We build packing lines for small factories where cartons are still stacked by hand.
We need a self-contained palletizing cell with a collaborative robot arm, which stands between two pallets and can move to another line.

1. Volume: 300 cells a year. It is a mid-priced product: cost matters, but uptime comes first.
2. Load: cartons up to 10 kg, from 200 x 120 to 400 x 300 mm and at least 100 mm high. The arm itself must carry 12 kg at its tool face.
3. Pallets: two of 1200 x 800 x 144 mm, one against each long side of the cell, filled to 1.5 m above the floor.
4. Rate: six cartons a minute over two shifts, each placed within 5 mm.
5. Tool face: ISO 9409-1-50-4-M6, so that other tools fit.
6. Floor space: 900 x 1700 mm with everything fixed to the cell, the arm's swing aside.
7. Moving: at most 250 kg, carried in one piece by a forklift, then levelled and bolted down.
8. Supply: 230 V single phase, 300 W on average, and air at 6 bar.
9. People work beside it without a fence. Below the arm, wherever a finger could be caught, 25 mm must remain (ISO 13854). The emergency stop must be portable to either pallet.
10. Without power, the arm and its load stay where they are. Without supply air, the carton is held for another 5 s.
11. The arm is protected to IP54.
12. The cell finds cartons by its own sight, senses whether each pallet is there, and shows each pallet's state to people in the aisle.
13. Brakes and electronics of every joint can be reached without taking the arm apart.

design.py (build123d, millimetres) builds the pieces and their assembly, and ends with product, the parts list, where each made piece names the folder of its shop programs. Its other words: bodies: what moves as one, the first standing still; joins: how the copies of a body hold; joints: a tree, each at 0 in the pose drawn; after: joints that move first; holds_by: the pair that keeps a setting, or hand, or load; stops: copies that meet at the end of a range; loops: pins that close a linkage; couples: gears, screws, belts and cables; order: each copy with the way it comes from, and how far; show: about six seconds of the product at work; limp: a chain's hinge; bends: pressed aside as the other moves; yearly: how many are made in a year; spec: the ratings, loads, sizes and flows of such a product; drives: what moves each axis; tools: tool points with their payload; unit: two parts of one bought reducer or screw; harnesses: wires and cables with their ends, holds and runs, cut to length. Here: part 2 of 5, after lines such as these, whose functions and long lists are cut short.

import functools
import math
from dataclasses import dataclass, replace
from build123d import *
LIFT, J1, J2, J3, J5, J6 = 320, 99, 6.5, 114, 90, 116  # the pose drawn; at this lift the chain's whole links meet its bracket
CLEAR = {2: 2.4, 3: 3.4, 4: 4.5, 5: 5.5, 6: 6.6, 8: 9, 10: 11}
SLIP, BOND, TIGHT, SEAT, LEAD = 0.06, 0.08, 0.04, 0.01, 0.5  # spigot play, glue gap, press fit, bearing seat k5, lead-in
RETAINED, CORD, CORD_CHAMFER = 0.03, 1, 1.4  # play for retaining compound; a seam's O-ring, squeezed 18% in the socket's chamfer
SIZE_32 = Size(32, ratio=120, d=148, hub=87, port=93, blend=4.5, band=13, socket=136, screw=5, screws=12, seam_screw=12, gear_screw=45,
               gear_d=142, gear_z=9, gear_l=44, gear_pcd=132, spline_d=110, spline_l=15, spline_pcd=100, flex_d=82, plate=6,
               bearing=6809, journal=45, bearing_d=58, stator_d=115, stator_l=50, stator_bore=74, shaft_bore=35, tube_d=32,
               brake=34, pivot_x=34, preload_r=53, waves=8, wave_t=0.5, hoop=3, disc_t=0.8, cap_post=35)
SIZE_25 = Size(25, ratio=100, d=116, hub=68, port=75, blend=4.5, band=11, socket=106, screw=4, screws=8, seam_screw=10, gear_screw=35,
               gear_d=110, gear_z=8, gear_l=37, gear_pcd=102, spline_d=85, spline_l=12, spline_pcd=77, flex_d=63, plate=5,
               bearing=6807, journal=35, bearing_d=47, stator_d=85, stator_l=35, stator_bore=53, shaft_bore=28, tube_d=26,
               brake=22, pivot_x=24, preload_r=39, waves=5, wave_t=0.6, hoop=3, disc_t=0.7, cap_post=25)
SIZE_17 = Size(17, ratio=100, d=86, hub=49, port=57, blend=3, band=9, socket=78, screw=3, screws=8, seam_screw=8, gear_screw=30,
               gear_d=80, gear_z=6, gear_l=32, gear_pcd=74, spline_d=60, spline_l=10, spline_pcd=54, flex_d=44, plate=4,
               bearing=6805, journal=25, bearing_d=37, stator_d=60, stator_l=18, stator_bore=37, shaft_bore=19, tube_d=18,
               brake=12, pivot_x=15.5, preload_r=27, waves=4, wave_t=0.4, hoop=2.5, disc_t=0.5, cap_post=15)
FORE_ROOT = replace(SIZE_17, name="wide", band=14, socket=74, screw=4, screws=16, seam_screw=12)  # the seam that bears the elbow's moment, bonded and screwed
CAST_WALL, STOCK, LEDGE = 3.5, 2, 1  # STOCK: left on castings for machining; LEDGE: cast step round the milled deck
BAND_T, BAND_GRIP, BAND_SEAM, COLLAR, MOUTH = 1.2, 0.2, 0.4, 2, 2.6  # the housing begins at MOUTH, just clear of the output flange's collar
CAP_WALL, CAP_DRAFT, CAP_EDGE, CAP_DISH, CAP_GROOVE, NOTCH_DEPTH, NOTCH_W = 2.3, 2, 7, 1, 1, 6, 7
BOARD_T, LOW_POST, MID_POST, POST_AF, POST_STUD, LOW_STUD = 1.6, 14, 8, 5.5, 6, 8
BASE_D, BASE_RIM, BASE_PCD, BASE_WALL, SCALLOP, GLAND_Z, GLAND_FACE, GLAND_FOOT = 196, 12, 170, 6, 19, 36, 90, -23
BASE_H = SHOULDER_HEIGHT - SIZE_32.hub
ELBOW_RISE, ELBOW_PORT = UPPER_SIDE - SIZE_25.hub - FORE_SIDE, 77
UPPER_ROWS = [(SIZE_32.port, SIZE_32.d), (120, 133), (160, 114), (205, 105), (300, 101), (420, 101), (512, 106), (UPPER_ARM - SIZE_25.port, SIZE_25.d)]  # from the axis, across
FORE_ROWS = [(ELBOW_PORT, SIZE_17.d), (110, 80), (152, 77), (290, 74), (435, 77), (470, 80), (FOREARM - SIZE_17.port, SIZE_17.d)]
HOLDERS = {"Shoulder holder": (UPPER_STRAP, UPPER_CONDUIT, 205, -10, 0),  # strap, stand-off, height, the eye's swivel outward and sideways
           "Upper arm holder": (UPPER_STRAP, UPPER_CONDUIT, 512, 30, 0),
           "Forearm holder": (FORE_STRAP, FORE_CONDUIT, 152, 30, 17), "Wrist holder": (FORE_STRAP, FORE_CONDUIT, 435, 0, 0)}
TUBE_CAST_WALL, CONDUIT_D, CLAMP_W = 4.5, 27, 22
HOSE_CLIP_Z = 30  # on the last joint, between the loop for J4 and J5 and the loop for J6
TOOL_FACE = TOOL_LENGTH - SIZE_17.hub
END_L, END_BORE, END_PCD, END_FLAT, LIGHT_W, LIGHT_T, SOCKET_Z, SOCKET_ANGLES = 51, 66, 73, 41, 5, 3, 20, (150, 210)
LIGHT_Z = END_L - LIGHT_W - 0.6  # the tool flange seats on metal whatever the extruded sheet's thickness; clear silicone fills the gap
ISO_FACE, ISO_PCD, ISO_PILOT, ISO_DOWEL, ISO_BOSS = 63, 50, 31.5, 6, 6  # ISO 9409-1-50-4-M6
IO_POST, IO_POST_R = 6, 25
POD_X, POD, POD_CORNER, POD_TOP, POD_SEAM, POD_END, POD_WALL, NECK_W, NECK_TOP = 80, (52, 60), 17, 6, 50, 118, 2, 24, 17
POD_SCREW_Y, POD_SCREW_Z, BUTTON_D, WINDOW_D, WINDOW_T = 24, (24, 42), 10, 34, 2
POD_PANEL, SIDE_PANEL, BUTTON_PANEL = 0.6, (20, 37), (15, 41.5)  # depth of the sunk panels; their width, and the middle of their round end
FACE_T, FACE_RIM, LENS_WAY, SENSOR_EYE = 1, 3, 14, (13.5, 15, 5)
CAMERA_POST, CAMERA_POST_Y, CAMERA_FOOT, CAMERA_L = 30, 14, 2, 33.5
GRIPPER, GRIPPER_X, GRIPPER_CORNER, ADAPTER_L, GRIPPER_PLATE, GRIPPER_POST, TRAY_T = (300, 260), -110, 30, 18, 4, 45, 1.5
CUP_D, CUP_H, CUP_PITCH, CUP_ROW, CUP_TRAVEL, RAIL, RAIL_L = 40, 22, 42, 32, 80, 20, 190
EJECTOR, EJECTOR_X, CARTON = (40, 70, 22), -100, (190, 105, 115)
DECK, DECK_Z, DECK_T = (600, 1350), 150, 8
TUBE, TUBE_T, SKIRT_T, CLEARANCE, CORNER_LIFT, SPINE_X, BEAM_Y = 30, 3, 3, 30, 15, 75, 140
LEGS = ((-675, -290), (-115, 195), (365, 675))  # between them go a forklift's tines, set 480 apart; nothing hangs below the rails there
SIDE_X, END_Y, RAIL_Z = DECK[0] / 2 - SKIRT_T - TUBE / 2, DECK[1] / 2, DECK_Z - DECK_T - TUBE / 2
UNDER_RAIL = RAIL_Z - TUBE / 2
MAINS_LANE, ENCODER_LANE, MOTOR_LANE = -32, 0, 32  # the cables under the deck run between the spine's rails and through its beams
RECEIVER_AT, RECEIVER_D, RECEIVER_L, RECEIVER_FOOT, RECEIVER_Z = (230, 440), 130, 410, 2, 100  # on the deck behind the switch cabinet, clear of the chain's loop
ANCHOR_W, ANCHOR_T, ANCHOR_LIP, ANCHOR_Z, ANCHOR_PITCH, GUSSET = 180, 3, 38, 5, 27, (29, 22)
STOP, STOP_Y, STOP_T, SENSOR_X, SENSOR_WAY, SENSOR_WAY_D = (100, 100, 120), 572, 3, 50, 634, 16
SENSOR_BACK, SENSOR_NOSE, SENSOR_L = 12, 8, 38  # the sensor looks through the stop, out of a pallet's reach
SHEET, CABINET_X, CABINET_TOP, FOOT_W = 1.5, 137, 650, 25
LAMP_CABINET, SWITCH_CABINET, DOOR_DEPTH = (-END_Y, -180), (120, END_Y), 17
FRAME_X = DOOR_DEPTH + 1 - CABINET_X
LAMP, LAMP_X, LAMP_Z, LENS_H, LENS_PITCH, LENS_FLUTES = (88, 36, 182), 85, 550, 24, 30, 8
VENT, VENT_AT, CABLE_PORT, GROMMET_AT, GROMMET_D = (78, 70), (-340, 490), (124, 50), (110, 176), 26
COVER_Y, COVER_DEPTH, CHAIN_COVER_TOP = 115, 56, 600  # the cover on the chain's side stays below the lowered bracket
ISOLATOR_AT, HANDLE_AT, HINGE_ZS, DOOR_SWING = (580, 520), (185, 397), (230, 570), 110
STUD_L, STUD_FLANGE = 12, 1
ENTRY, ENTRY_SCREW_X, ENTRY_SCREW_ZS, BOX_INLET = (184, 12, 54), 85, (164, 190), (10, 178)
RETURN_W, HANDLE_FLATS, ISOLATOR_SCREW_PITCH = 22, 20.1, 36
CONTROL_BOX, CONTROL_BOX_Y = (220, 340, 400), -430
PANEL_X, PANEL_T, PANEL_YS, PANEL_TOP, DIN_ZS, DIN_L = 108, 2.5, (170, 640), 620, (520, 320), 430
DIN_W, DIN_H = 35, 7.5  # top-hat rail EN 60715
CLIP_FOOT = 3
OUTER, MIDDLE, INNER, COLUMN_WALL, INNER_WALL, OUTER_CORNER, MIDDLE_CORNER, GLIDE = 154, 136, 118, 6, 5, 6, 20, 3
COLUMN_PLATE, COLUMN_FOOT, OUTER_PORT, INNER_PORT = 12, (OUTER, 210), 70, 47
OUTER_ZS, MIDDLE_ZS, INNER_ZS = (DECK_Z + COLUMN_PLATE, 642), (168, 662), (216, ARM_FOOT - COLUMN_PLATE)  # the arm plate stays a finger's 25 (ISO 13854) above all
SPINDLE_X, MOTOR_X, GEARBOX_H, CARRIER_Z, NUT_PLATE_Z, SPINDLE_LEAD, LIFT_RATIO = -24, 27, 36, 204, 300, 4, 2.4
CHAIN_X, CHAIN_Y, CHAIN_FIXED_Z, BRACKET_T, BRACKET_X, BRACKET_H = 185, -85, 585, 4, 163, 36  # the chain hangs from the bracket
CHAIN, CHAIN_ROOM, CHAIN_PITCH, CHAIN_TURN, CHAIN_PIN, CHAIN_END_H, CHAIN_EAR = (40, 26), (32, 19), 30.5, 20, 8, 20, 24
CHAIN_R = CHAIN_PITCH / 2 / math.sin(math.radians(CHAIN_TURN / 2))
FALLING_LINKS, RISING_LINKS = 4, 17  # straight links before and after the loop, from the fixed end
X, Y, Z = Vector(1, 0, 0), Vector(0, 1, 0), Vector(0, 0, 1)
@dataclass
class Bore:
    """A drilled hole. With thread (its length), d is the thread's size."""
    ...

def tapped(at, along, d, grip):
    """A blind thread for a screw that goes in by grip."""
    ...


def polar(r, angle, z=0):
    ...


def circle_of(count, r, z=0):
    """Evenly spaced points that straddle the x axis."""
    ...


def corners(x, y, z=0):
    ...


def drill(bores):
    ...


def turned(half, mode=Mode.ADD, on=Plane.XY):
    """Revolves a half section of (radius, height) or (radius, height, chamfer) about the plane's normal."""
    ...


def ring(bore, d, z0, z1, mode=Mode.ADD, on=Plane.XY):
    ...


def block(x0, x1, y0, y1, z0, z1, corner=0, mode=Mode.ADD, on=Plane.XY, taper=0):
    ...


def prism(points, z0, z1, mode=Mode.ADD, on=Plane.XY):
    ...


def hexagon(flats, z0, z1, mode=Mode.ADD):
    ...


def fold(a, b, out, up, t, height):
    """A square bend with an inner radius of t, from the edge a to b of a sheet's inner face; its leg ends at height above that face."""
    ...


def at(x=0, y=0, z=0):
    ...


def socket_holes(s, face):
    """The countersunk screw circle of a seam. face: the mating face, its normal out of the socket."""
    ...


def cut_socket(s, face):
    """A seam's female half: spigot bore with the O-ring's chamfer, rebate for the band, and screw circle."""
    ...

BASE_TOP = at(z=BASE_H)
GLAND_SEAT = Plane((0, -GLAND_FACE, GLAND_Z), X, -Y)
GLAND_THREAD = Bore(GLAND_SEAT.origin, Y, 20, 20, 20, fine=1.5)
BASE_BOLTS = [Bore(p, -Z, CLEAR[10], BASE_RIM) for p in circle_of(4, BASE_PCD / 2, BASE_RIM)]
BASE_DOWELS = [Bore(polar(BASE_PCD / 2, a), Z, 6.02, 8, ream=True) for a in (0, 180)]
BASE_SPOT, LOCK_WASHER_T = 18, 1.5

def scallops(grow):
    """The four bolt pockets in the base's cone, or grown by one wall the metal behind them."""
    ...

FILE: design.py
def base_skin(stock=0):
    neck, foot = BASE_H - SIZE_32.band, BASE_D / 2
    with BuildPart() as skin:
        turned([(0, -stock), (foot + 0.03 * stock, -stock), (foot - 0.3, BASE_RIM - 2), (foot - 4, BASE_RIM + 2), (SIZE_32.d / 2, neck), (0, neck)])
        add(scallops(0), mode=Mode.SUBTRACT)
        with BuildSketch(GLAND_SEAT.offset(-16)) as pad:  # the gland's pad runs down into the cone
            Circle(17)
            Polygon((-17, 0), (-19, -26), (19, -26), (17, 0), align=None)
        extrude(pad.sketch, 16)
        if stock:
            with BuildPart():
                extrude(pad.sketch, 16 + 2 * stock)
                split(bisect_by=GLAND_SEAT.offset(stock).rotated((-1.5, 0, 0)), keep=Keep.BOTTOM)
    return skin.part


def base_room(stock=0):
    bore, wide = SIZE_32.socket / 2 - STOCK, BASE_D / 2 - 4 - BASE_WALL
    with BuildPart() as room:
        turned([(0, -stock), (bore, -stock), (bore, BASE_RIM - 1), (wide, BASE_RIM - 1, 3), (bore, BASE_H - SIZE_32.band - 4), (bore, BASE_H + stock), (0, BASE_H + stock)])
        add(scallops(BASE_WALL), mode=Mode.SUBTRACT)
    return room.part


def make_base():
    with BuildPart() as base:
        add(base_skin())
        ring(0, SIZE_32.d - 2 * BAND_T, BASE_H - SIZE_32.band, BASE_H)
        add(base_room(), mode=Mode.SUBTRACT)
        cut_socket(SIZE_32, BASE_TOP)
        block(-40, 40, GLAND_FOOT, 0, 0, 10, mode=Mode.SUBTRACT, on=GLAND_SEAT)
        drill([GLAND_THREAD, *BASE_BOLTS, *BASE_DOWELS, *(Bore(b.at, Z, BASE_SPOT, 2) for b in BASE_BOLTS)])
    return base.part


def spigot_bore(s):
    return s.socket - 2 * (s.screw + 3)


def tube_threads(rows, near, far):
    return [Bore(w * (s.socket / 2) + Z * z, -w, s.screw, s.screw + 5, s.screw + 5)
            for s, z in ((near, rows[0][0] - near.band / 2), (far, rows[-1][0] + far.band / 2)) for w in circle_of(s.screws, 1)]


def waisted(rows):
    """A round body whose outline flows through rows of (height, diameter)."""
    with BuildPart() as body:
        with BuildSketch(Plane.XZ):
            with BuildLine():
                Spline(*[(d / 2, z) for z, d in rows])
                Polyline((rows[-1][1] / 2, rows[-1][0]), (0, rows[-1][0]), (0, rows[0][0]), (rows[0][1] / 2, rows[0][0]))
            make_face()
        revolve(axis=Axis.Z)
    return body.part


def tube_room(rows, near, far):
    (start, _), (end, _) = rows[0], rows[-1]
    with BuildPart() as room:
        add(waisted([(z, d - 2 * TUBE_CAST_WALL) for z, d in rows]))
        for s, z, inward in ((near, start, 1), (far, end, -1)):  # the wall thickens toward each spigot
            turned([(spigot_bore(s) / 2, z), (s.d / 2, z), (s.d / 2, z + 22 * inward), (spigot_bore(s) / 2, z + 4 * inward)], Mode.SUBTRACT)
            ring(0, spigot_bore(s), *sorted((z, z - inward * s.band)))
    return room.part


def link_tube(rows, near, far):
    with BuildPart() as tube:
        add(waisted(rows))
        for s, z, way in ((near, rows[0][0], -1), (far, rows[-1][0], 1)):
            turned([(0, z), ((s.socket - SLIP) / 2, z), ((s.socket - SLIP) / 2, z + way * s.band, LEAD), (0, z + way * s.band)])
        add(tube_room(rows, near, far), mode=Mode.SUBTRACT)
        drill(tube_threads(rows, near, far))
    return tube.part


def make_upper_arm_tube():
    return link_tube(UPPER_ROWS, SIZE_32, SIZE_25)


def make_forearm_tube():
    return link_tube(FORE_ROWS, FORE_ROOT, SIZE_17)


ELBOW_FACES = ((SIZE_25, Plane((0, 0, 0), X, -Z)), (FORE_ROOT, Plane((ELBOW_PORT, 0, ELBOW_RISE), Z, X)))


def elbow_bend(walls=(0, 0, 0)):
    """The bend between the two seam bands, lofted through circles that fan out from its throat. walls: at the first end, between, at the last end."""
    big, small, z0, x1, steps = SIZE_25.d / 2, FORE_ROOT.d / 2, SIZE_25.band, ELBOW_PORT - FORE_ROOT.band, 8
    with BuildPart() as bend:
        for k in range(steps + 1):
            turn = polar(1, 90 * k / steps)
            throat = Vector(x1 - (x1 - big) * turn.X, 0, z0 + (ELBOW_RISE - small - z0) * turn.Y)
            swell = 1 + 0.3 * (turn.X * turn.Y) ** 2
            back = Vector(x1 - (x1 + big) * turn.X * swell, 0, z0 + (ELBOW_RISE + small - z0) * turn.Y * swell)
            across = (throat - back).normalized()
            with BuildSketch(Plane((throat + back) / 2, across, across.cross(Y))):
                Circle((throat - back).length / 2 - walls[(k > 0) + (k == steps)])
        loft()
    return bend.part


def elbow_room(past=0):
    ends = [(s.d - s.socket) / 2 + STOCK for s, _ in ELBOW_FACES]
    with BuildPart() as room:
        add(elbow_bend((ends[0], 5, ends[1])))
        for s, face in ELBOW_FACES:
            ring(0, s.socket - 2 * STOCK, -s.band, past, on=face)
    return room.part


def make_elbow():
    with BuildPart() as elbow:
        add(elbow_bend())
        for s, face in ELBOW_FACES:
            ring(0, s.d - 2 * BAND_T, -s.band, 0, on=face)
        add(elbow_room(), mode=Mode.SUBTRACT)
        for s, face in ELBOW_FACES:
            cut_socket(s, face)
    return elbow.part


def holder_eye(name):
    _, stand, _, outward, sideways = HOLDERS[name]
    return Pos(stand, 0, 0) * Rot(-sideways, outward, 0)


def make_conduit_holder(name):
    strap, stand = HOLDERS[name][:2]
    with BuildPart() as holder:
        with BuildSketch():
            Circle(strap / 2 + 3)
            Rectangle(stand - 8, 24, align=(Align.MIN, Align.CENTER))
            Circle(strap / 2, mode=Mode.SUBTRACT)
        extrude(amount=CLAMP_W / 2, both=True)
        ring(0, CONDUIT_D + 10, -CLAMP_W / 2, CLAMP_W / 2, on=Plane(holder_eye(name)))
        ring(0, CONDUIT_D, -2 * CLAMP_W, 2 * CLAMP_W, Mode.SUBTRACT, Plane(holder_eye(name)))
    return holder.part


HOSE_EYE = Pos(-SIZE_17.r - CLIP_FOOT - 3, 0, HOSE_CLIP_Z) * Rot(120, 0, 0)


def make_hose_clip():
    with BuildPart() as clip:
        block(-SIZE_17.r - 2, 0, -9, 9, HOSE_CLIP_Z - 9, HOSE_CLIP_Z + 9)
        ring(0, 2 * SIZE_17.r, 0, 2 * HOSE_CLIP_Z, Mode.SUBTRACT)
        ring(6, 9, -4, 4, on=Plane(HOSE_EYE))
    return clip.part


# ---- End module and camera
END_FACE = Plane((0, 0, 0), X, -Z)
END_THREADS = [tapped(p, -Z, 3, 6) for p in circle_of(4, END_PCD / 2, END_L)]
END_DOWELS = [Bore(polar(END_PCD / 2, a, END_L), -Z, 2.98, 6, ream=True) for a in (90, 270)]  # they carry J6's torque to the tool flange
NECK_THREADS = [Bore(Vector(END_FLAT, 0, z), -X, 4, 10, 10) for z in POD_SCREW_Z]
CAMERA_WAY = Bore(Vector(END_FLAT, 0, sum(POD_SCREW_Z) / 2), -X, 8, 10)
SOCKET_THREADS = [Bore(polar(SIZE_17.d / 2, a, SOCKET_Z), -polar(1, a), 8, 12, 12, fine=1) for a in SOCKET_ANGLES]
LIGHT_AIM = polar(1, 20)  # eight holes slant from the light ring straight at the board's lamps
LIGHT_WAYS = [Bore(polar(SIZE_17.d / 2 - LIGHT_T + 1, a, END_L - 2.6), -polar(LIGHT_AIM.X, a, LIGHT_AIM.Y), 3, 10) for a in (22.5 + 45 * k for k in range(8))]


def end_section():
    s = SIZE_17
    return [(s.socket / 2, 0, CORD_CHAMFER), (s.d / 2 - BAND_T, 0), (s.d / 2 - BAND_T, s.band), (s.d / 2, s.band), (s.d / 2, LIGHT_Z), (s.d / 2 - LIGHT_T, LIGHT_Z),
            (s.d / 2 - LIGHT_T, END_L, 0.3), (END_BORE / 2, END_L, LEAD), (END_BORE / 2, s.band + LEAD), (s.socket / 2, s.band + LEAD)]


def make_end_module():
    with BuildPart() as module:
        turned(end_section())
        block(END_FLAT, POD_X, -20, 20, NECK_TOP - 1, END_L, mode=Mode.SUBTRACT)  # seat of the camera's neck
        drill([*socket_holes(SIZE_17, END_FACE), *END_THREADS, *END_DOWELS, *NECK_THREADS, CAMERA_WAY, *SOCKET_THREADS, *LIGHT_WAYS])
    return module.part


def make_light_ring():
    with BuildPart() as light:
        ring(SIZE_17.d - 2 * LIGHT_T + 0.2, SIZE_17.d, 0, LIGHT_W)
        block(0, POD_X, -NECK_W / 2 - 1.5, NECK_W / 2 + 1.5, 0, LIGHT_W, mode=Mode.SUBTRACT)  # its ends lie beside the camera's neck
    return light.part


TOOL_SECTION = [(0, END_L - 1.5), ((END_BORE - SLIP) / 2, END_L - 1.5, 0.3), ((END_BORE - SLIP) / 2, END_L), (SIZE_17.d / 2, END_L), (SIZE_17.d / 2, TOOL_FACE - ISO_BOSS, 2),
                (ISO_FACE / 2, TOOL_FACE - ISO_BOSS), (ISO_FACE / 2, TOOL_FACE, LEAD), (ISO_PILOT / 2, TOOL_FACE, LEAD), (ISO_PILOT / 2, TOOL_FACE - 6), (0, TOOL_FACE - 6)]
TOOL_THREADS = [tapped(p, -Z, 6, 8) for p in circle_of(4, ISO_PCD / 2, TOOL_FACE)]
TOOL_DOWEL = Bore(Vector(ISO_PCD / 2, 0, TOOL_FACE), -Z, ISO_DOWEL + 0.01, 8, ream=True)
RIM_HOLES = [Bore(p, -Z, CLEAR[3], TOOL_FACE - ISO_BOSS - END_L) for p in circle_of(4, END_PCD / 2, TOOL_FACE - ISO_BOSS)]
RIM_POCKETS = [Bore(b.at, -Z, 6, 3.2) for b in RIM_HOLES]
RIM_DOWELS = [Bore(b.at, Z, 3.02, 4.5, ream=True) for b in END_DOWELS]
IO_THREADS = [tapped(Vector(0, side * IO_POST_R, END_L - 1.5), Z, 3, POST_STUD) for side in (-1, 1)]


def make_tool_flange():
    with BuildPart() as flange:
        turned(TOOL_SECTION)
        drill([*TOOL_THREADS, TOOL_DOWEL, *RIM_HOLES, *RIM_DOWELS, *IO_THREADS])
        drill(RIM_POCKETS)
    return flange.part


def make_io_board():
    with BuildPart() as board:
        ring(0, END_BORE - 3, 0, BOARD_T)
        drill([Bore(Vector(0, side * IO_POST_R, 0), Z, 3.2, BOARD_T) for side in (-1, 1)])
    return board.part


def pod_body(inset, z0, z1, draft, edge):
    """One half of the camera pod, tapering from its seam, with a rounded end."""
    with BuildPart() as body:
        for z in (z0, z1):
            lean = inset + math.copysign(1, z1 - z0) * (z - POD_SEAM) * math.tan(math.radians(draft))
            with BuildSketch(at(POD_X, 0, z)):
                RectangleRounded(POD[0] - 2 * lean, POD[1] - 2 * lean, POD_CORNER - lean)
        loft(ruled=True)
        fillet(body.edges().group_by(Axis.Z)[-1 if z1 > z0 else 0], edge)
    return body.part


def pod_ribs(width, z0, z1, taper, y=POD_SCREW_Y):
    """The two screw bosses or flutes along the pod's sides."""
    with BuildPart() as ribs:
        with BuildSketch(at(POD_X, 0, z0)):
            with Locations((0, y + 10), (0, -y - 10)):
                SlotCenterToCenter(20, width, rotation=90)
        extrude(amount=z1 - z0, taper=taper)
    return ribs.part


POD_THREADS = [tapped(Vector(POD_X, side * POD_SCREW_Y, POD_SEAM), -Z, 3, 6) for side in (-1, 1)]
CAMERA_THREADS = [tapped(Vector(POD_X, side * CAMERA_POST_Y, POD_SEAM), -Z, 3, POST_STUD) for side in (-1, 1)]
NECK_SEAT, BUTTON_SEAT = END_FLAT + 14, POD_X + POD[0] / 2 - POD_PANEL - 1.2
BUTTON_SPOTS = [Bore(Vector(BUTTON_SEAT + 2, 0, z), -X, 13, 2) for z in POD_SCREW_Z]
BUTTON_THREADS = [Bore(Vector(BUTTON_SEAT, 0, z), -X, BUTTON_D, 6, 6, fine=0.75) for z in POD_SCREW_Z]  # the key reaches the neck's screws through these
NECK_SPOTS = [Bore(Vector(NECK_SEAT + 6, 0, z), -X, 8, 6) for z in POD_SCREW_Z]
NECK_HOLES = [Bore(b.at, X, d, 20) for b, d in zip((*NECK_THREADS, CAMERA_WAY), (CLEAR[4], CLEAR[4], CAMERA_WAY.d))]


def pod_panels():
    """One runs from side to side over the pod's back, the other from there round the buttons."""
    with BuildPart() as panels:
        for (wide, z), out, both in ((SIDE_PANEL, Y, True), (BUTTON_PANEL, X, False)):
            with BuildSketch(Plane((POD_X, 0, z), -Z, out)):
                Circle(wide / 2)
                flank = polar(wide / 2, 92)
                Polygon((flank.X, -flank.Y), (z, -flank.Y - z / 28), (z, flank.Y + z / 28), (flank.X, flank.Y), align=None)
            extrude(amount=POD[1], both=both)
        add(pod_body(POD_PANEL, POD_SEAM + STOCK, POD_TOP + POD_PANEL, 1.5, 12 - POD_PANEL), mode=Mode.SUBTRACT)
    return panels.part


def pod_skin():
    with BuildPart() as pod:
        add(pod_body(0, POD_SEAM + STOCK, POD_TOP, 1.5, 12))
        add(pod_panels(), mode=Mode.SUBTRACT)
        block(END_FLAT - STOCK - 1, POD_X, -NECK_W / 2, NECK_W / 2, 0, POD_SEAM + STOCK - NECK_TOP, on=Plane((0, 0, POD_SEAM + STOCK), X, -Z), taper=1.5)
    return pod.part


def pod_room():
    with BuildPart() as room:
        wall = CAST_WALL + POD_PANEL
        add(pod_body(wall, POD_SEAM + STOCK, POD_TOP + wall, 1.5, 12 - wall))
        add(pod_ribs(10, POD_TOP, POD_SEAM + STOCK + 1, 1.5, CAMERA_POST_Y), mode=Mode.SUBTRACT)
    return room.part


def make_camera_housing():
    with BuildPart() as pod:
        add(pod_skin())
        add(pod_room(), mode=Mode.SUBTRACT)
        split(bisect_by=at(z=POD_SEAM), keep=Keep.BOTTOM)
        split(bisect_by=Plane.YZ.offset(END_FLAT), keep=Keep.TOP)
        drill([*POD_THREADS, *CAMERA_THREADS, *BUTTON_THREADS, *NECK_HOLES])
        drill([*BUTTON_SPOTS, *NECK_SPOTS])
    return pod.part


def cover_room():
    with BuildPart() as room:
        add(pod_body(POD_WALL, POD_SEAM - 1, POD_END - POD_WALL, 2, 1))
        add(pod_ribs(NOTCH_W + 2 * POD_WALL, POD_SEAM - 2, POD_END, -1), mode=Mode.SUBTRACT)
    return room.part


def make_camera_cover():
    with BuildPart() as cover:
        add(pod_body(0, POD_SEAM, POD_END, 2, 3))
        add(cover_room(), mode=Mode.SUBTRACT)
        add(pod_ribs(NOTCH_W, POD_SEAM + POD_WALL, POD_END + 1, -1), mode=Mode.SUBTRACT)
        drill([Bore(Vector(POD_X, 0, POD_END), -Z, WINDOW_D - 6, POD_WALL), *(Bore(b.at, Z, CLEAR[3], POD_WALL) for b in POD_THREADS)])
    return cover.part


def make_camera_window():
    with BuildPart() as window:
        ring(0, WINDOW_D, 0, WINDOW_T)
    return window.part


def make_camera_face():
    """The frosted plate before the ring light."""
    lean = (POD_END - POD_SEAM) * math.tan(math.radians(2)) + FACE_RIM
    with BuildPart() as face:
        block(lean - POD[0] / 2, POD[0] / 2 - lean, lean - POD[1] / 2, POD[1] / 2 - lean, 0, FACE_T, POD_CORNER - lean, on=at(POD_X, 0, POD_END))
        add(pod_ribs(NOTCH_W + 2 * FACE_RIM, POD_END, POD_END + FACE_T, 0), mode=Mode.SUBTRACT)
        drill([Bore(Vector(POD_X + x, y, POD_END), Z, d, FACE_T) for x, y, d in ((0, 0, LENS_WAY), SENSOR_EYE)])
    return face.part


def make_camera():
    """Sensor module, lens and ring light. Its foot is screwed to two posts on the casting, and it stays clear of the cover."""
    with BuildPart() as camera:
        block(-13, 13, -CAMERA_POST_Y - 3, CAMERA_POST_Y + 3, 0, CAMERA_FOOT, corner=3)
        block(-13, 13, -10.5, 10.5, 0, 20, corner=3)
        turned([(0, -14), (8, -14), (8, -6), (11, -6), (11, 0), (10.2, 0), (10.2, -3), (6, -3), (6, -0.5), (5, -0.5), (5, -1.5), (0, -1.5)], on=at(z=CAMERA_L))
        with PolarLocations(8, 10):
            with Locations((0, 0, CAMERA_L - 2.5)):
                Box(3, 3, 1)
        drill([Bore(Vector(0, b.at.Y, 0), Z, 3.2, CAMERA_FOOT) for b in CAMERA_THREADS])
    return camera.part


def make_teach_button():
    with BuildPart() as button:
        turned([(0, -12), (BUTTON_D / 2, -12), (BUTTON_D / 2, 0), (6, 0), (6, 2, 0.8), (3.5, 2), (3.5, 3, 0.4), (0, 3)])
    return button.part


def make_tool_socket():
    with BuildPart() as socket:
        ring(0, 8, -11, 8)
        hexagon(10, 0, 2.5)
    return socket.part


def make_socket_cap():
    with BuildPart() as cap:
        hexagon(11, 2.5, 10)
        ring(0, 7.6, 2.5, 8.5, Mode.SUBTRACT)
    return cap.part


# ---- Gripper
ADAPTER_SECTION = [(10, -4), ((ISO_PILOT - SLIP) / 2, -4, LEAD), ((ISO_PILOT - SLIP) / 2, 0), (ISO_FACE / 2, 0, LEAD), (ISO_FACE / 2, ADAPTER_L, LEAD), (10, ADAPTER_L)]
ADAPTER_HOLES = [Bore(p, Z, CLEAR[6], ADAPTER_L) for p in circle_of(4, ISO_PCD / 2)]
ADAPTER_DOWEL = Bore(Vector(ISO_PCD / 2, 0, 0), Z, ISO_DOWEL - 0.02, ADAPTER_L, ream=True)
GRIPPER_POSTS = [p + X * GRIPPER_X for p in corners(115, 110)]
CUP_XS = [(k - 1.5) * CUP_PITCH for k in range(4)]
FITTING_X = 12 - RAIL_L / 2
EJECTOR_SCREWS = [Vector(12, side * 28, 0) for side in (-1, 1)]


def make_gripper_adapter():
    with BuildPart() as adapter:
        turned(ADAPTER_SECTION)
        drill([*ADAPTER_HOLES, ADAPTER_DOWEL])
    return adapter.part


def gripper_outline(inset):
    x, y, cut = GRIPPER[0] / 2 - inset, GRIPPER[1] / 2 - inset, GRIPPER_CORNER - inset * (2 - math.sqrt(2))
    half = [(x, cut - y), (x, y - cut), (x - cut, y), (cut - x, y)]
    return [Vector(GRIPPER_X + side * u, side * v) for side in (1, -1) for u, v in half]


def make_gripper_plate():
    with BuildPart() as plate:
        prism(gripper_outline(0), 0, GRIPPER_PLATE)
        fillet(plate.edges().filter_by(Axis.Z), 6)
        drill([*ADAPTER_HOLES, *(Bore(p, Z, CLEAR[5], GRIPPER_PLATE) for p in GRIPPER_POSTS), *(Bore(p + X * EJECTOR_X, Z, CLEAR[4], GRIPPER_PLATE) for p in EJECTOR_SCREWS)])
        with BuildSketch():  # the hoses follow the rails along these slots
            with Locations(*[(GRIPPER_X + FITTING_X, side * (CUP_ROW + CUP_TRAVEL / 2)) for side in (-1, 1)]):
                SlotCenterToCenter(CUP_TRAVEL, 16, rotation=90)
        extrude(amount=GRIPPER_PLATE, mode=Mode.SUBTRACT)
    return plate.part


def make_gripper_tray():
    rim = gripper_outline(2 * TRAY_T)
    with BuildPart() as tray:
        prism(rim, 0, TRAY_T)
        for a, b in zip(rim, rim[1:] + rim[:1]):
            along = (b - a).normalized()
            fold(a + along * 0.5, b - along * 0.5, along.cross(Z), -Z, TRAY_T, GRIPPER_POST - 0.3)
        with BuildSketch():  # each row of cups is set to the carton's width in these slots
            with Locations(*[(GRIPPER_X + x, side * (CUP_ROW + CUP_TRAVEL / 2)) for x in CUP_XS for side in (-1, 1)]):
                SlotCenterToCenter(CUP_TRAVEL, 8.5, rotation=90)
        extrude(amount=TRAY_T, mode=Mode.SUBTRACT)
        drill([Bore(p, Z, CLEAR[5], TRAY_T) for p in GRIPPER_POSTS])
    return tray.part


RAIL_GALLERY = [Bore(Vector(side * RAIL_L / 2, 0, -RAIL / 2 - 2), -side * X, 10, RAIL_L / 2 + 1, 8, fine=1) for side in (-1, 1)]
RAIL_PORTS = [*(Bore(Vector(x, 0, 0), -Z, 8, 11, 8, fine=1) for x in CUP_XS), Bore(Vector(FITTING_X, 0, -RAIL), Z, 5, 7, 7)]


def make_vacuum_rail():
    with BuildPart() as rail:
        block(-RAIL_L / 2, RAIL_L / 2, -RAIL / 2, RAIL / 2, -RAIL, 0)
        for bore in RAIL_GALLERY:
            drill([bore])
        drill(RAIL_PORTS)
    return rail.part


def make_rail_plug():
    with BuildPart() as plug:
        turned([(0, -6), (5, -6), (5, 0), (7, 0), (7, 3, 0.5), (0, 3)])
        hexagon(5, -1, 3, Mode.SUBTRACT)
    return plug.part


def make_hose_fitting():
    with BuildPart() as fitting:
        turned([(1.2, -3.5), (2.5, -3.5), (2.5, 0), (5.5, 0), (5.5, 16, 1), (1.2, 16)])
    return fitting.part


def make_cup_stem():
    with BuildPart() as stem:
        hexagon(14, 0, 5)
        turned([(0, -8), (4, -8), (4, 9), (5.5, 9), (4, 11), (0, 11)])  # the barb lies inside the cup
        ring(0, 4, -8, 11, Mode.SUBTRACT)
    return stem.part


def make_suction_cup():
    r = CUP_D / 2
    with BuildPart() as cup:
        turned([(4, 5), (9, 5), (r - 2, 10), (r - 7, 15), (r, CUP_H - 1), (r, CUP_H), (r - 2, CUP_H), (r - 9, 15), (r - 5, 10.5), (9, 9), (4, 9)])
    return cup.part


EJECTOR_THREADS = [Bore(p, -Z, 4, 9, 9) for p in EJECTOR_SCREWS]


def make_ejector():
    x, y, high = EJECTOR[0] / 2, EJECTOR[1] / 2, EJECTOR[2]
    with BuildPart() as ejector:
        block(-x, x, -y, y, -high, 0, corner=3)
        for port in (at(-10, -26), at(-10, 26), at(0, 0)):  # two vacuum ports and the air inlet
            ring(0, 12, -high - 6, -high, on=port)
        ring(0, 16, 0, 30, on=Plane((0, -y, -high / 2), X, -Y))  # silencer
        for valve in (-11, 11):  # pilot valves for suction and blow-off
            block(-x - 22, -x, valve - 5, valve + 5, -15, -3)
        drill(EJECTOR_THREADS)
    return ejector.part


def make_carton():
    with BuildPart() as carton:
        Box(*CARTON, align=(Align.CENTER, Align.CENTER, Align.MIN))
    return carton.part


# ---- Chassis
def foot_screws(ys, side):
    return [Vector(side * (CABINET_X + FOOT_W / 2 + 1), y, DECK_Z) for y in (ys[0] + 45, sum(ys) / 2, ys[1] - 45)]


COVER_YS = (-COVER_Y, COVER_Y)
COVER_PINS = [Vector(side * 98, COVER_Y, CHAIN_COVER_TOP - 25) for side in (-1, 1)]  # they steady the covers in the switch cabinet's wall
COLUMN_SCREWS = corners(55, 92, DECK_Z)
BOX_SCREWS = [p + Y * CONTROL_BOX_Y for p in corners(100, CONTROL_BOX[1] / 2 + 10, DECK_Z)]
PANEL_SCREWS = [Vector(PANEL_X - 70, y, DECK_Z) for y in (PANEL_YS[0] + 20, PANEL_YS[1] - 20)]
EARTH_SCREW, LIFT_CABLE_WAY = Vector(-5, 500, DECK_Z), Bore(Vector(MOTOR_X, 0, OUTER_ZS[0]), -Z, 20, COLUMN_PLATE)
FRONT_SCREWS = [Vector(x, -COVER_Y - FOOT_W / 2 - 1, DECK_Z) for x in (-50, 50)]
RECEIVER_SCREWS = [p + Vector(RECEIVER_AT) for p in corners(28, RECEIVER_L / 2 + 12, DECK_Z)]
CLAMP_ARM = 11
CLAMPS = {"Control box lead": (8, MAINS_LANE, (-470, -240, 0, 220, 380)), "Lift encoder cable": (5, ENCODER_LANE, (220, 380)), "Lift cable": (8, MOTOR_LANE, (220, 380))}
DECK_THREADS = [Bore(p, -Z, d, DECK_T, DECK_T) for d, points in (
    (5, [p for ys in (LAMP_CABINET, COVER_YS, SWITCH_CABINET) for side in (-1, 1) for p in foot_screws(ys, side)]),
    (5, [Vector(x + CLAMP_ARM, y, DECK_Z) for _, x, ys in CLAMPS.values() for y in ys]),
    (5, [*BOX_SCREWS, *PANEL_SCREWS, EARTH_SCREW, *FRONT_SCREWS, *RECEIVER_SCREWS]), (8, COLUMN_SCREWS)) for p in points]
DECK_WAY = Vector(-30, 590)
DECK_GROMMETS = {"Deck grommet": (DECK_WAY, 50), "Lift grommet": (Vector(MOTOR_X, 0), 20)}  # into the switch cabinet and into the column


def make_deck():
    with BuildPart() as deck:
        block(-DECK[0] / 2, DECK[0] / 2, -END_Y, END_Y, DECK_Z - DECK_T, DECK_Z, corner=2)
        drill([*DECK_THREADS, *(Bore(p + Z * DECK_Z, -Z, d, DECK_T) for p, d in DECK_GROMMETS.values())])
    return deck.part


POST_L = UNDER_RAIL - CLEARANCE
TUBE_LENGTHS = {"Long rail": DECK[1], "Outrigger beam": SIDE_X - SPINE_X - TUBE, "Spine beam": 2 * SPINE_X - TUBE, "Leg post": POST_L,
                "Front sill": LEGS[0][1] - LEGS[0][0] - 2 * TUBE, "Sill": LEGS[1][1] - LEGS[1][0] - 2 * TUBE}
ANCHOR_THREADS = [tapped(Vector(0, -TUBE / 2, 5 + k * ANCHOR_PITCH), Y, 5, 7) for k in (-1, 0, 1)]

BEAM_WAYS = [Bore(Vector(-TUBE / 2, 0, lane), X, SENSOR_WAY_D, TUBE) for lane in (MAINS_LANE, ENCODER_LANE, MOTOR_LANE)]
FOOT_THREAD = Bore(Vector(), Z, 12, 46, 40)


def box_tube(length):
    with BuildPart() as tube:
        with BuildSketch():
            RectangleRounded(TUBE, TUBE, TUBE_T + 1)
            RectangleRounded(TUBE - 2 * TUBE_T, TUBE - 2 * TUBE_T, 1, mode=Mode.SUBTRACT)
        extrude(amount=length / 2, both=True)
    return tube.part


def make_long_rail():
    return box_tube(TUBE_LENGTHS["Long rail"])


def make_outrigger_beam():
    return box_tube(TUBE_LENGTHS["Outrigger beam"])


def make_spine_beam():
    with BuildPart() as beam:
        add(box_tube(TUBE_LENGTHS["Spine beam"]))
        drill(BEAM_WAYS)
    return beam.part


def make_leg_post():
    return box_tube(TUBE_LENGTHS["Leg post"])


def make_spine_post():
    with BuildPart() as post:
        Box(TUBE, TUBE, POST_L)
        drill(ANCHOR_THREADS)
    return post.part


def make_front_sill():
    return box_tube(TUBE_LENGTHS["Front sill"])


def make_sill():
    return box_tube(TUBE_LENGTHS["Sill"])


def make_corner_post():
    with BuildPart() as post:
        block(-TUBE / 2, TUBE / 2, -TUBE / 2, TUBE / 2, 0, POST_L - CORNER_LIFT)
        drill([FOOT_THREAD])
    return post.part


def make_skirt():
    top, notch = DECK_Z - DECK_T, CLEARANCE + CORNER_LIFT
    forks = [p for (_, a), (b, _) in zip(LEGS, LEGS[1:]) for p in ((a, CLEARANCE), (a, UNDER_RAIL), (b, UNDER_RAIL), (b, CLEARANCE))]
    with BuildPart() as skirt:
        prism([(-END_Y, top), (-END_Y, notch), (TUBE - END_Y, notch), (TUBE - END_Y, CLEARANCE), *forks,
               (END_Y - TUBE, CLEARANCE), (END_Y - TUBE, notch), (END_Y, notch), (END_Y, top)], -SKIRT_T / 2, SKIRT_T / 2, on=Plane.YZ)
        drill([Bore(Vector(-SKIRT_T / 2, SENSOR_WAY, DECK_Z - STOP[2] / 2), X, SENSOR_WAY_D, SKIRT_T)])  # for the pallet sensor's cable
    return skirt.part


def make_levelling_foot():
    with BuildPart() as foot:
        turned([(0, 0), (15, 0), (15, 4), (8, 14), (6, 14), (6, 75, 1), (0, 75)])
    return foot.part


def make_lock_nut():
    return hexagon_nut(12, 18, 6)


ANCHOR_HOLES = [Bore(Vector(side * SPINE_X, -END_Y - ANCHOR_T, CLEARANCE + POST_L / 2 + b.at.Z), Y, CLEAR[6], ANCHOR_T) for side in (-1, 1) for b in ANCHOR_THREADS]
SPARE_ANCHOR_HOLES = [replace(b, at=b.at + Z * (side * 2 * ANCHOR_PITCH)) for b in ANCHOR_HOLES[1::3] for side in (-1, 1)]


def make_anchor_plate():
    x, face, knee = ANCHOR_W / 2, -END_Y - ANCHOR_T, ANCHOR_Z + 2 * ANCHOR_T
    with BuildPart() as plate:
        block(-x, x, face, -END_Y, knee, DECK_Z)
        fold((-x, face, knee), (x, face, knee), -Z, -Y, ANCHOR_T, ANCHOR_LIP)
        fillet(plate.edges().filter_by(Axis.Z).group_by(Axis.Y)[0], 8)
        drill([*ANCHOR_HOLES, *SPARE_ANCHOR_HOLES, *(Bore(Vector(side * 60, face - 21, ANCHOR_Z), Z, CLEAR[10], ANCHOR_T) for side in (-1, 1))])
    return plate.part


def make_anchor_gusset():
    (deep, high), t = GUSSET, ANCHOR_T
    with BuildPart() as gusset:
        prism([(-t, 0), (-deep, 0), (-deep, t), (-t, high), (0, high), (0, t)], -t / 2, t / 2, on=Plane.YZ)
    return gusset.part


def make_pallet_stop():
    wide, deep, z = STOP[0], STOP[1], STOP[2] / 2 - 2 * STOP_T
    with BuildPart() as stop:
        block(0, wide, 0, STOP_T, -z, z)
        for side in (-1, 1):
            fold((0, STOP_T, side * z), (wide, STOP_T, side * z), side * Z, Y, STOP_T, deep)
        drill([Bore(Vector(SENSOR_X, 0, 0), Y, 32, STOP_T), Bore(Vector(wide - 28, deep - 25, -STOP[2] / 2), Z, 30, STOP[2])])
    return stop.part


def make_sensor_plate():
    with BuildPart() as plate:
        block(SENSOR_X - 20, SENSOR_X + 20, SENSOR_BACK, SENSOR_BACK + STOP_T, STOP_T + 0.1 - STOP[2] / 2, STOP[2] / 2 - STOP_T - 0.1)
        drill([Bore(Vector(SENSOR_X, SENSOR_BACK, 0), Y, 18.5, STOP_T)])
    return plate.part


def threaded_sensor(d, nose, length, flats):
    with BuildPart() as sensor:
        turned([(0, nose - length), (d / 2, nose - length), (d / 2, nose, 0.5), (0, nose)])
        if flats:
            hexagon(flats, 0, 4)
    return sensor.part


def make_pallet_sensor():
    return threaded_sensor(18, SENSOR_NOSE, SENSOR_L, 24)


def make_sensor_nut():
    return hexagon_nut(18, 24, 4)


RECEIVER_PORT = Vector(0, -160, RECEIVER_Z + RECEIVER_D / 2 + 20)


def make_air_receiver():
    end, belly = RECEIVER_L / 2, RECEIVER_Z - RECEIVER_D / 2
    with BuildPart() as receiver:
        ring(0, RECEIVER_D, -end, end, on=Plane((0, 0, RECEIVER_Z), X, Y))
        fillet(receiver.edges().filter_by(GeomType.CIRCLE), 20)
        for side in (-1, 1):  # feet
            block(-40, 40, side * (end - 30), side * (end + 22), 0, RECEIVER_FOOT, corner=3)
            block(-36, 36, side * (end - 30), side * (end - 27), 0, RECEIVER_Z)
        ring(0, 16, RECEIVER_Z, RECEIVER_PORT.Z, on=at(0, RECEIVER_PORT.Y))
        ring(0, 16, belly - 26, RECEIVER_Z, on=at(0, end - 60))  # drain cock
        block(0, 45, end - 64, end - 56, belly - 18, belly - 14)
        drill([Bore(p - Vector(*RECEIVER_AT, DECK_Z), Z, CLEAR[5], RECEIVER_FOOT) for p in RECEIVER_SCREWS])
    return receiver.part


# ---- Cabinets
def cabinet_wrap(x0, x1, ys, gaps=(0, 0)):
    """Both ends and the top, in one strip. gaps: under each end."""
    under = CABINET_TOP - SHEET
    block(x0, x1, ys[0] + 2 * SHEET, ys[1] - 2 * SHEET, under, CABINET_TOP)
    for y, side, gap in zip(ys, (-1, 1), gaps):
        fold((x0, y - side * 2 * SHEET, under), (x1, y - side * 2 * SHEET, under), side * Y, -Z, SHEET, under - DECK_Z - gap)


def cabinet_side(x, ys, top=CABINET_TOP, ends=None):
    """An upright panel whose outer face lies at x, with its foot."""
    side, knee, (y0, y1) = math.copysign(1, x), DECK_Z + 2 * SHEET, ends or ys
    block(x, x - side * SHEET, y0, y1, knee, top)
    fold((x, y0, knee), (x, y1, knee), -Z, side * X, SHEET, CABINET_X + FOOT_W - abs(x))
    drill([Bore(p, Z, CLEAR[6], SHEET) for p in foot_screws(ys, side)])


def end_opening(y, x0, x1, z0, z1, corner):
    block(x0, x1, z0, z1, -y - 2 * SHEET, -y + 2 * SHEET, corner, Mode.SUBTRACT, Plane.XZ)


LAMP_THREADS = [Bore(Vector(0, 0, z), -Y, 4, 10, 10) for z in (-70, 70)]
LAMP_LEAD = Vector(0, 0, -50)
ENTRY_THREADS = [Bore(Vector(side * ENTRY_SCREW_X, SHEET - END_Y, z), Y, 4, ENTRY[1], ENTRY[1]) for side in (-1, 1) for z in ENTRY_SCREW_ZS]
# The left side comes off for the control box's filter and plugs: it slides onto two pins in front and two earthing studs behind
SIDE_PINS, SIDE_STUDS = ([Vector(15 - CABINET_X, y, z) for z in (330, 610)] for y in (SHEET - END_Y, LAMP_CABINET[1]))


def lamp_place(side):
    return Vector(side * LAMP_X, -END_Y, LAMP_Z)


def make_lamp_cabinet():
    with BuildPart() as cabinet:
        cabinet_wrap(SHEET + 0.5 - CABINET_X, CABINET_X - SHEET, LAMP_CABINET, (0, 140))  # open below toward the column
        end_opening(LAMP_CABINET[0], -CABLE_PORT[0] / 2, CABLE_PORT[0] / 2, DECK_Z - 20, DECK_Z + CABLE_PORT[1], 16)
        drill([Bore(Vector(GROMMET_AT[0], -END_Y, GROMMET_AT[1]), Y, GROMMET_D, SHEET), *(Bore(b.at, -Y, CLEAR[4], SHEET) for b in ENTRY_THREADS)])
        drill([Bore(lamp_place(side) + p, Y, d, SHEET) for side in (-1, 1) for p, d in (*((b.at, CLEAR[4]) for b in LAMP_THREADS), (LAMP_LEAD, 14))])
    return cabinet.part


def make_cable_entry():
    with BuildPart() as entry:
        block(-ENTRY[0] / 2, ENTRY[0] / 2, SHEET - END_Y, SHEET - END_Y + ENTRY[1], DECK_Z + 1, DECK_Z + ENTRY[2])
        drill([*ENTRY_THREADS, Bore(Vector(BOX_INLET[0], SHEET - END_Y, BOX_INLET[1]), Y, 8, ENTRY[1])])
    return entry.part


def cut_vent(x):
    with BuildSketch(Plane.YZ.offset(x)) as slots:
        with Locations(VENT_AT):
            with GridLocations(0, VENT[1] / 9, 1, 9):
                SlotOverall(VENT[0], 5.5)
    extrude(slots.sketch, SHEET, both=True, mode=Mode.SUBTRACT)


def make_left_side_panel():
    inside, front, rear = SHEET - CABINET_X, SIDE_PINS[0].Y + STUD_FLANGE + 2 * SHEET, SIDE_STUDS[0].Y + STUD_FLANGE - SHEET
    with BuildPart() as panel:
        cabinet_side(-CABINET_X, LAMP_CABINET, ends=(front, rear))
        for y, side in ((front, -1), (rear, 1)):
            fold((inside, y, DECK_Z + 20), (inside, y, CABINET_TOP - 6), side * Y, X, SHEET, RETURN_W)
        cut_vent(-CABINET_X)
        drill([Bore(p, Y, CLEAR[6], STUD_L) for p in SIDE_PINS + SIDE_STUDS])
    return panel.part


def make_right_side_panel():
    with BuildPart() as panel:
        cabinet_side(CABINET_X, LAMP_CABINET)
        fillet(panel.edges().filter_by(Axis.X).group_by(Axis.Z)[-1], 2 * SHEET)
        cut_vent(CABINET_X)
    return panel.part


REAR_GLANDS = [Vector(x, END_Y, 200) for x in (-80, -20)]  # mains and pendant


def make_switch_cabinet():
    with BuildPart() as cabinet:
        cabinet_wrap(FRAME_X + SHEET, CABINET_X - SHEET, SWITCH_CABINET)
        end_opening(SWITCH_CABINET[0], FRAME_X + 6, 70, DECK_Z - 20, DECK_Z + 90, 16)
        drill([*(Bore(p, -Y, 16.2, SHEET) for p in REAR_GLANDS), *(Bore(p, Y, CLEAR[6], STUD_L) for p in COVER_PINS)])
    return cabinet.part


AIR_UNIT, PRESSURE_LEAD = Vector(CABINET_X, 330, 560), Vector(0, 62, 72)
AIR_THREADS = [Bore(Vector(0, y, 0), X, 5, 10, 10) for y in (-50, 85)]


def make_back_panel():
    with BuildPart() as panel:
        cabinet_side(CABINET_X, SWITCH_CABINET)
        fillet(panel.edges().filter_by(Axis.X).group_by(Axis.Z)[-1], 2 * SHEET)
        drill([*SPACER_HOLES, *(Bore(AIR_UNIT + b.at, -X, CLEAR[5], SHEET) for b in AIR_THREADS), Bore(AIR_UNIT + PRESSURE_LEAD, -X, 12, SHEET)])
    return panel.part


def make_door_frame():
    with BuildPart() as frame:
        cabinet_side(FRAME_X, SWITCH_CABINET)
        fillet(frame.edges().filter_by(Axis.X).group_by(Axis.Z)[-1], 2 * SHEET)
        block(SWITCH_CABINET[0] + 30, SWITCH_CABINET[1] - 30, DECK_Z + 30, CABINET_TOP - 30, FRAME_X, FRAME_X + SHEET, 10, Mode.SUBTRACT, Plane.YZ)
    return frame.part


def make_door():
    inside, edge = SHEET - CABINET_X, 2 * SHEET
    y0, y1, z0, z1 = SWITCH_CABINET[0] + edge, SWITCH_CABINET[1] - edge, DECK_Z + 6 + edge, CABINET_TOP - edge
    with BuildPart() as door:
        block(-CABINET_X, inside, y0, y1, z0, z1)
        for y, side in ((y0, -1), (y1, 1)):
            fold((inside, y, z0 + 0.5), (inside, y, z1 - 0.5), side * Y, X, SHEET, DOOR_DEPTH - SHEET)
        for z, side in ((z0, -1), (z1, 1)):
            fold((inside, y0 + 0.5, z), (inside, y1 - 0.5, z), side * Z, X, SHEET, DOOR_DEPTH - SHEET)
        with BuildSketch(Plane.YZ.offset(-CABINET_X)):
            with Locations(HANDLE_AT):  # the usual quarter-turn cut-out
                Circle(22.5 / 2)
                Rectangle(HANDLE_FLATS, 30, mode=Mode.INTERSECT)
            with Locations(ISOLATOR_AT):  # four-hole front mounting
                Circle(22.5 / 2)
                with GridLocations(ISOLATOR_SCREW_PITCH, ISOLATOR_SCREW_PITCH, 2, 2):
                    Circle(CLEAR[4] / 2)
        extrude(amount=SHEET, mode=Mode.SUBTRACT)
    return door.part


def make_hinge_pin():
    with BuildPart() as pin:
        turned([(0, -30), (5, -30, 2), (5, 0), (3, 0), (3, 20), (0, 20)])
        block(2, 18, -6, -3, -28, -1)
        stop = Plane.XY.rotated((0, 0, -DOOR_SWING))  # the socket's leaf meets this lug
        block(-13, 0, -3, 2, -14, 0, on=stop)
        block(-13, -5.3, -3, 2, 0, 14, on=stop)
    return pin.part


def make_hinge_socket():
    with BuildPart() as socket:
        turned([(3.04, 0), (5, 0), (5, 30, 2), (0, 30), (0, 21), (3.04, 21)])
        block(-13, -2, -6, -3, 1, 28)
    return socket.part


LATCH_DEPTH = DOOR_DEPTH + 1 + SHEET


def make_door_handle():
    with BuildPart() as handle:
        ring(0, 22, -LATCH_DEPTH, 0)
        block(0.1 - HANDLE_FLATS / 2, HANDLE_FLATS / 2 - 0.1, -15, 15, -LATCH_DEPTH, 0, mode=Mode.INTERSECT)
        block(-15, 15, -65, 65, 0, 8, corner=6)
        turned([(0, 8), (6, 8), (6, 12, 1), (0, 12)], on=at(0, -55))  # lock button
        ring(0, 10.06, -LATCH_DEPTH, 8, Mode.SUBTRACT)
        with BuildSketch(Plane.XY.offset(-LATCH_DEPTH)):  # the cam's lug has a quarter turn here
            Circle(9)
            with Locations((-2, -2)):
                Rectangle(12, 12, align=Align.MIN, mode=Mode.INTERSECT)
        extrude(amount=3.2, mode=Mode.SUBTRACT)
    return handle.part


def make_handle_nut():
    return hexagon_nut(22, 27, 5)


def make_door_lever():
    with BuildPart() as lever:
        block(-9, 9, -45, 55, 8, 16, corner=4)
        ring(0, 10, -LATCH_DEPTH, 8)
        block(-3.5, 3.5, -3.5, 3.5, -LATCH_DEPTH - 3, -LATCH_DEPTH)
    return lever.part


def make_door_cam():
    with BuildPart() as cam:
        block(-10, HANDLE_AT[0] - SWITCH_CABINET[0] - 18, -10, 10, -LATCH_DEPTH - 3, -LATCH_DEPTH, corner=5)
        block(5.3, 8.3, -2, 2, -LATCH_DEPTH, 3 - LATCH_DEPTH)
        block(-3.5, 3.5, -3.5, 3.5, -LATCH_DEPTH - 3, -LATCH_DEPTH, mode=Mode.SUBTRACT)
    return cam.part


ISOLATOR_THREADS = [Bore(p, -Z, 4, 9, 9) for p in corners(ISOLATOR_SCREW_PITCH / 2, ISOLATOR_SCREW_PITCH / 2, -SHEET)]


def make_isolator():
    with BuildPart() as switch:
        block(-25, 25, -28, 28, -55, -SHEET, corner=3)
        ring(0, 22, -SHEET, 0)
        drill(ISOLATOR_THREADS)
    return switch.part


def make_isolator_plate():
    with BuildPart() as plate:
        block(-33, 33, -33, 33, 0, 8, corner=6)
        drill([Bore(b.at + Z * SHEET, Z, 8, 3) for b in ISOLATOR_THREADS])  # it hides the screws' heads
    return plate.part


def make_isolator_knob():
    with BuildPart() as knob:
        turned([(0, 8), (28, 8), (27, 22, 2), (0, 22)])
        block(-6, 6, -26, 26, 22, 38, corner=4)
    return knob.part


def column_cover(x, top):
    side, inside, edge = math.copysign(1, x), x - math.copysign(SHEET, x), COVER_Y - 2 * SHEET
    cabinet_side(x, COVER_YS, top - 2 * SHEET, (-edge, edge))
    for end in (-1, 1):  # the cables pass under these returns
        fold((inside, end * edge, DECK_Z + 100), (inside, end * edge, top - 2 * SHEET - 0.5), end * Y, -side * X, SHEET, COVER_DEPTH)
    fold((inside, 0.5 - edge, top - 2 * SHEET), (inside, edge - 0.5, top - 2 * SHEET), Z, -side * X, SHEET, COVER_DEPTH)


def make_column_cover():
    with BuildPart() as cover:
        column_cover(-CABINET_X, CABINET_TOP)
    return cover.part


FRONT_X, LOOP_XS = CABINET_X - SHEET - COVER_DEPTH - 0.5, ((-52, 28), (-32, 6))
LOOP_WAYS = [Bore(Vector(x, 11 - COVER_Y, CABINET_TOP), -Z, 9, SHEET) for xs in LOOP_XS for x in xs]


def make_column_panel():
    """Closes the front between the two covers; the limit switches' spare cable stands in two loops on its top."""
    knee, top = DECK_Z + 2 * SHEET, CABINET_TOP - 2 * SHEET
    with BuildPart() as panel:
        block(-FRONT_X, FRONT_X, -COVER_Y, SHEET - COVER_Y, knee, top)
        fold((-FRONT_X, -COVER_Y, knee), (FRONT_X, -COVER_Y, knee), -Z, -Y, SHEET, FOOT_W)
        fold((-FRONT_X, SHEET - COVER_Y, top), (FRONT_X, SHEET - COVER_Y, top), Z, Y, SHEET, COVER_Y - OUTER / 2 - 2 * SHEET)
        drill([*LOOP_WAYS, *(Bore(p, Z, CLEAR[6], SHEET) for p in FRONT_SCREWS)])
    return panel.part


def make_loop_bush():
    with BuildPart() as bush:
        add(open_grommet(LOOP_WAYS[0].d, SHEET))
        turned([(2, -SHEET), (4, -SHEET), (4, 9, 1), (2, 9)])
    return bush.part


CHAIN_FIXED = Vector(CHAIN_X, CHAIN_Y + 2 * CHAIN_R, CHAIN_FIXED_Z)
CHAIN_MOVING = Vector(CHAIN_X, CHAIN_Y, CHAIN_FIXED_Z + (RISING_LINKS - FALLING_LINKS) * CHAIN_PITCH - LIFT)
CLAMP_SCREWS = (-13, 13)
COVER_WAY = Bore(Vector(107, -20, CHAIN_COVER_TOP), -Z, 26, SHEET)  # for the arm's cable


def make_chain_cover():
    with BuildPart() as cover:
        column_cover(CABINET_X, CHAIN_COVER_TOP)
        drill([COVER_WAY, *(Bore(Vector(CABINET_X, CHAIN_FIXED.Y + y, CHAIN_FIXED.Z), -X, CLEAR[5], SHEET) for y in CLAMP_SCREWS)])
    return cover.part


def lamp_face(z0, z1, inset=0, mode=Mode.ADD):
    x, deep = LAMP[0] / 2 - inset, LAMP[1] - inset
    with BuildSketch(Plane.XY.offset(z0)) as plan:
        with BuildLine():
            Polyline((-x, -14), (-x, 0), (x, 0), (x, -14))
            ThreePointArc((x, -14), (0, -deep), (-x, -14))
        make_face()
    extrude(plan.sketch, z1 - z0, dir=Z, mode=mode)


def make_lens():
    with BuildPart() as lens:
        lamp_face(-LENS_H / 2, LENS_H / 2)
        lamp_face(-LENS_H / 2, LENS_H / 2, 3, Mode.SUBTRACT)
        block(-LAMP[0], LAMP[0], -10, 0, -LENS_H, LENS_H, mode=Mode.SUBTRACT)
        front = lens.edges().filter_by(GeomType.CIRCLE).sort_by(Axis.Y)[0]
        with Locations(*[tuple(front @ ((k + 1) / (LENS_FLUTES + 1)))[:2] for k in range(LENS_FLUTES)]):
            Cylinder(1.2, LENS_H, mode=Mode.SUBTRACT)
    return lens.part


LENS_ZS = {f"{colour} lens": k * LENS_PITCH for k, colour in ((1, "Red"), (0, "Amber"), (-1, "Green"))}


def make_signal_lamp():
    lens = make_lens()
    with BuildPart() as lamp:
        lamp_face(-LAMP[2] / 2, LAMP[2] / 2)
        fillet(lamp.edges().filter_by(GeomType.CIRCLE), 4)
        with Locations(*[(0, 0, z) for z in LENS_ZS.values()]):
            add(lens, mode=Mode.SUBTRACT)
        drill(LAMP_THREADS)
    return lamp.part


def make_grommet():
    r = GROMMET_D / 2
    with BuildPart() as grommet:
        turned([(0, 0), (r - 4, 0), (r - 4, 3), (r + 4, 3, 1.5), (r + 4, 0), (r, 0), (r, -SHEET), (r + 0.8, -SHEET), (r - 1, -5), (r - 4, -5), (r - 4, -1), (0, -1)])
    return grommet.part


def open_grommet(d, t):
    r = d / 2
    with BuildPart() as grommet:
        turned([(r - 2, 2), (r + 3, 2, 1), (r + 3, 0), (r, 0), (r, -t), (r + 0.8, -t), (r - 1, -t - 3), (r - 2, -t - 3)])
    return grommet.part


def make_skirt_grommet():
    return open_grommet(SENSOR_WAY_D, SKIRT_T)


def make_deck_grommet():
    return open_grommet(DECK_GROMMETS["Deck grommet"][1], DECK_T)


def make_lift_grommet():
    return open_grommet(DECK_GROMMETS["Lift grommet"][1], DECK_T)


def make_cover_grommet():
    return open_grommet(COVER_WAY.d, SHEET)


def cable_gland(thread, cable):
    with BuildPart() as gland:
        hexagon(thread + 4, 0, 4)
        turned([(0, -9), (thread / 2, -9), (thread / 2, 6), (thread / 2 + 2, 6), (thread / 2 + 2, 24, 3), (0, 24)])
        ring(0, cable, -9, 24, Mode.SUBTRACT)
    return gland.part


def make_base_gland():
    return cable_gland(20, 11.4)


def make_cabinet_gland():
    return cable_gland(16, 8.4)


def make_gland_nut():
    return hexagon_nut(16, 20, 4)


# ---- Switchgear
def make_control_box():
    x, y, high = CONTROL_BOX[0] / 2, CONTROL_BOX[1] / 2, CONTROL_BOX[2]
    with BuildPart() as box:
        block(-x, x, -y, y, 0, high, corner=6)
        block(-x, x, -y - 20, y + 20, 0, 2, corner=4)
        with BuildSketch(Plane.YZ.offset(-x)):  # air filter, behind the cabinet's vent
            with Locations((VENT_AT[0] - CONTROL_BOX_Y, VENT_AT[1] - DECK_Z)):
                RectangleRounded(100, 100, 6)
        extrude(amount=-8)
        drill([Bore(p - Vector(0, CONTROL_BOX_Y, DECK_Z), Z, CLEAR[6], 2) for p in BOX_SCREWS])
    return box.part


DIN_Y = sum(PANEL_YS) / 2
DIN_HOLES = [Bore(Vector(side * (DIN_L / 2 - 10), 0, 1), -Z, CLEAR[5], 1) for side in (-1, 1)]
PANEL_HOLES = [Bore(Vector(PANEL_X, DIN_Y + b.at.X, z), X, CLEAR[5], PANEL_T) for z in DIN_ZS for b in DIN_HOLES]
SPACER_HOLES = [Bore(Vector(CABINET_X, b.at.Y, b.at.Z), -X, CLEAR[6], SHEET) for b in PANEL_HOLES]
HOSE_CLAMP_HOLE = SPACER_HOLES[-1]
RAIL_UNITS = {"Breaker": (36, 85, 70), "Earth terminals": (16, 55, 45), "Terminal block": (80, 55, 45), "Contactor": (45, 80, 85), "Power supply": (40, 125, 115), "Safety controller": (110, 100, 110), "Lift drive": (60, 140, 125)}


def make_mounting_plate():
    knee = DECK_Z + 2 * PANEL_T
    with BuildPart() as plate:
        block(PANEL_X, PANEL_X + PANEL_T, *PANEL_YS, knee, PANEL_TOP)
        fold((PANEL_X, PANEL_YS[0], knee), (PANEL_X, PANEL_YS[1], knee), -Z, -X, PANEL_T, 85)
        drill([*PANEL_HOLES, *(Bore(p, Z, CLEAR[6], PANEL_T) for p in PANEL_SCREWS)])
    return plate.part


def make_din_rail():
    half = [(13.5, 0), (13.5, DIN_H - 1), (DIN_W / 2, DIN_H - 1), (DIN_W / 2, DIN_H), (12.5, DIN_H), (12.5, 1)]
    with BuildPart() as rail:
        prism(half + [(-y, z) for y, z in reversed(half)], -DIN_L / 2, DIN_L / 2, on=Plane.YZ)
        drill(DIN_HOLES)
    return rail.part


def make_rail_unit(name):
    x, y, deep = RAIL_UNITS[name][0] / 2, RAIL_UNITS[name][1] / 2, RAIL_UNITS[name][2]
    with BuildPart() as unit:
        block(-x, x, -y, y, 3, deep - 12)
        block(-x, x, -y + 14, y - 14, deep - 12, deep)
        block(-x, x, -DIN_W / 2, DIN_W / 2, DIN_H - 1, DIN_H, mode=Mode.SUBTRACT)
        block(-x, x, 0.7 - DIN_W / 2, DIN_W / 2 - 0.7, 3, DIN_H, mode=Mode.SUBTRACT)
    return unit.part


AIR_INLET, AIR_BRANCH, AIR_OUTLET = Vector(22, 130, 0), Vector(22, -48, -20), Vector(22, -60, 0)
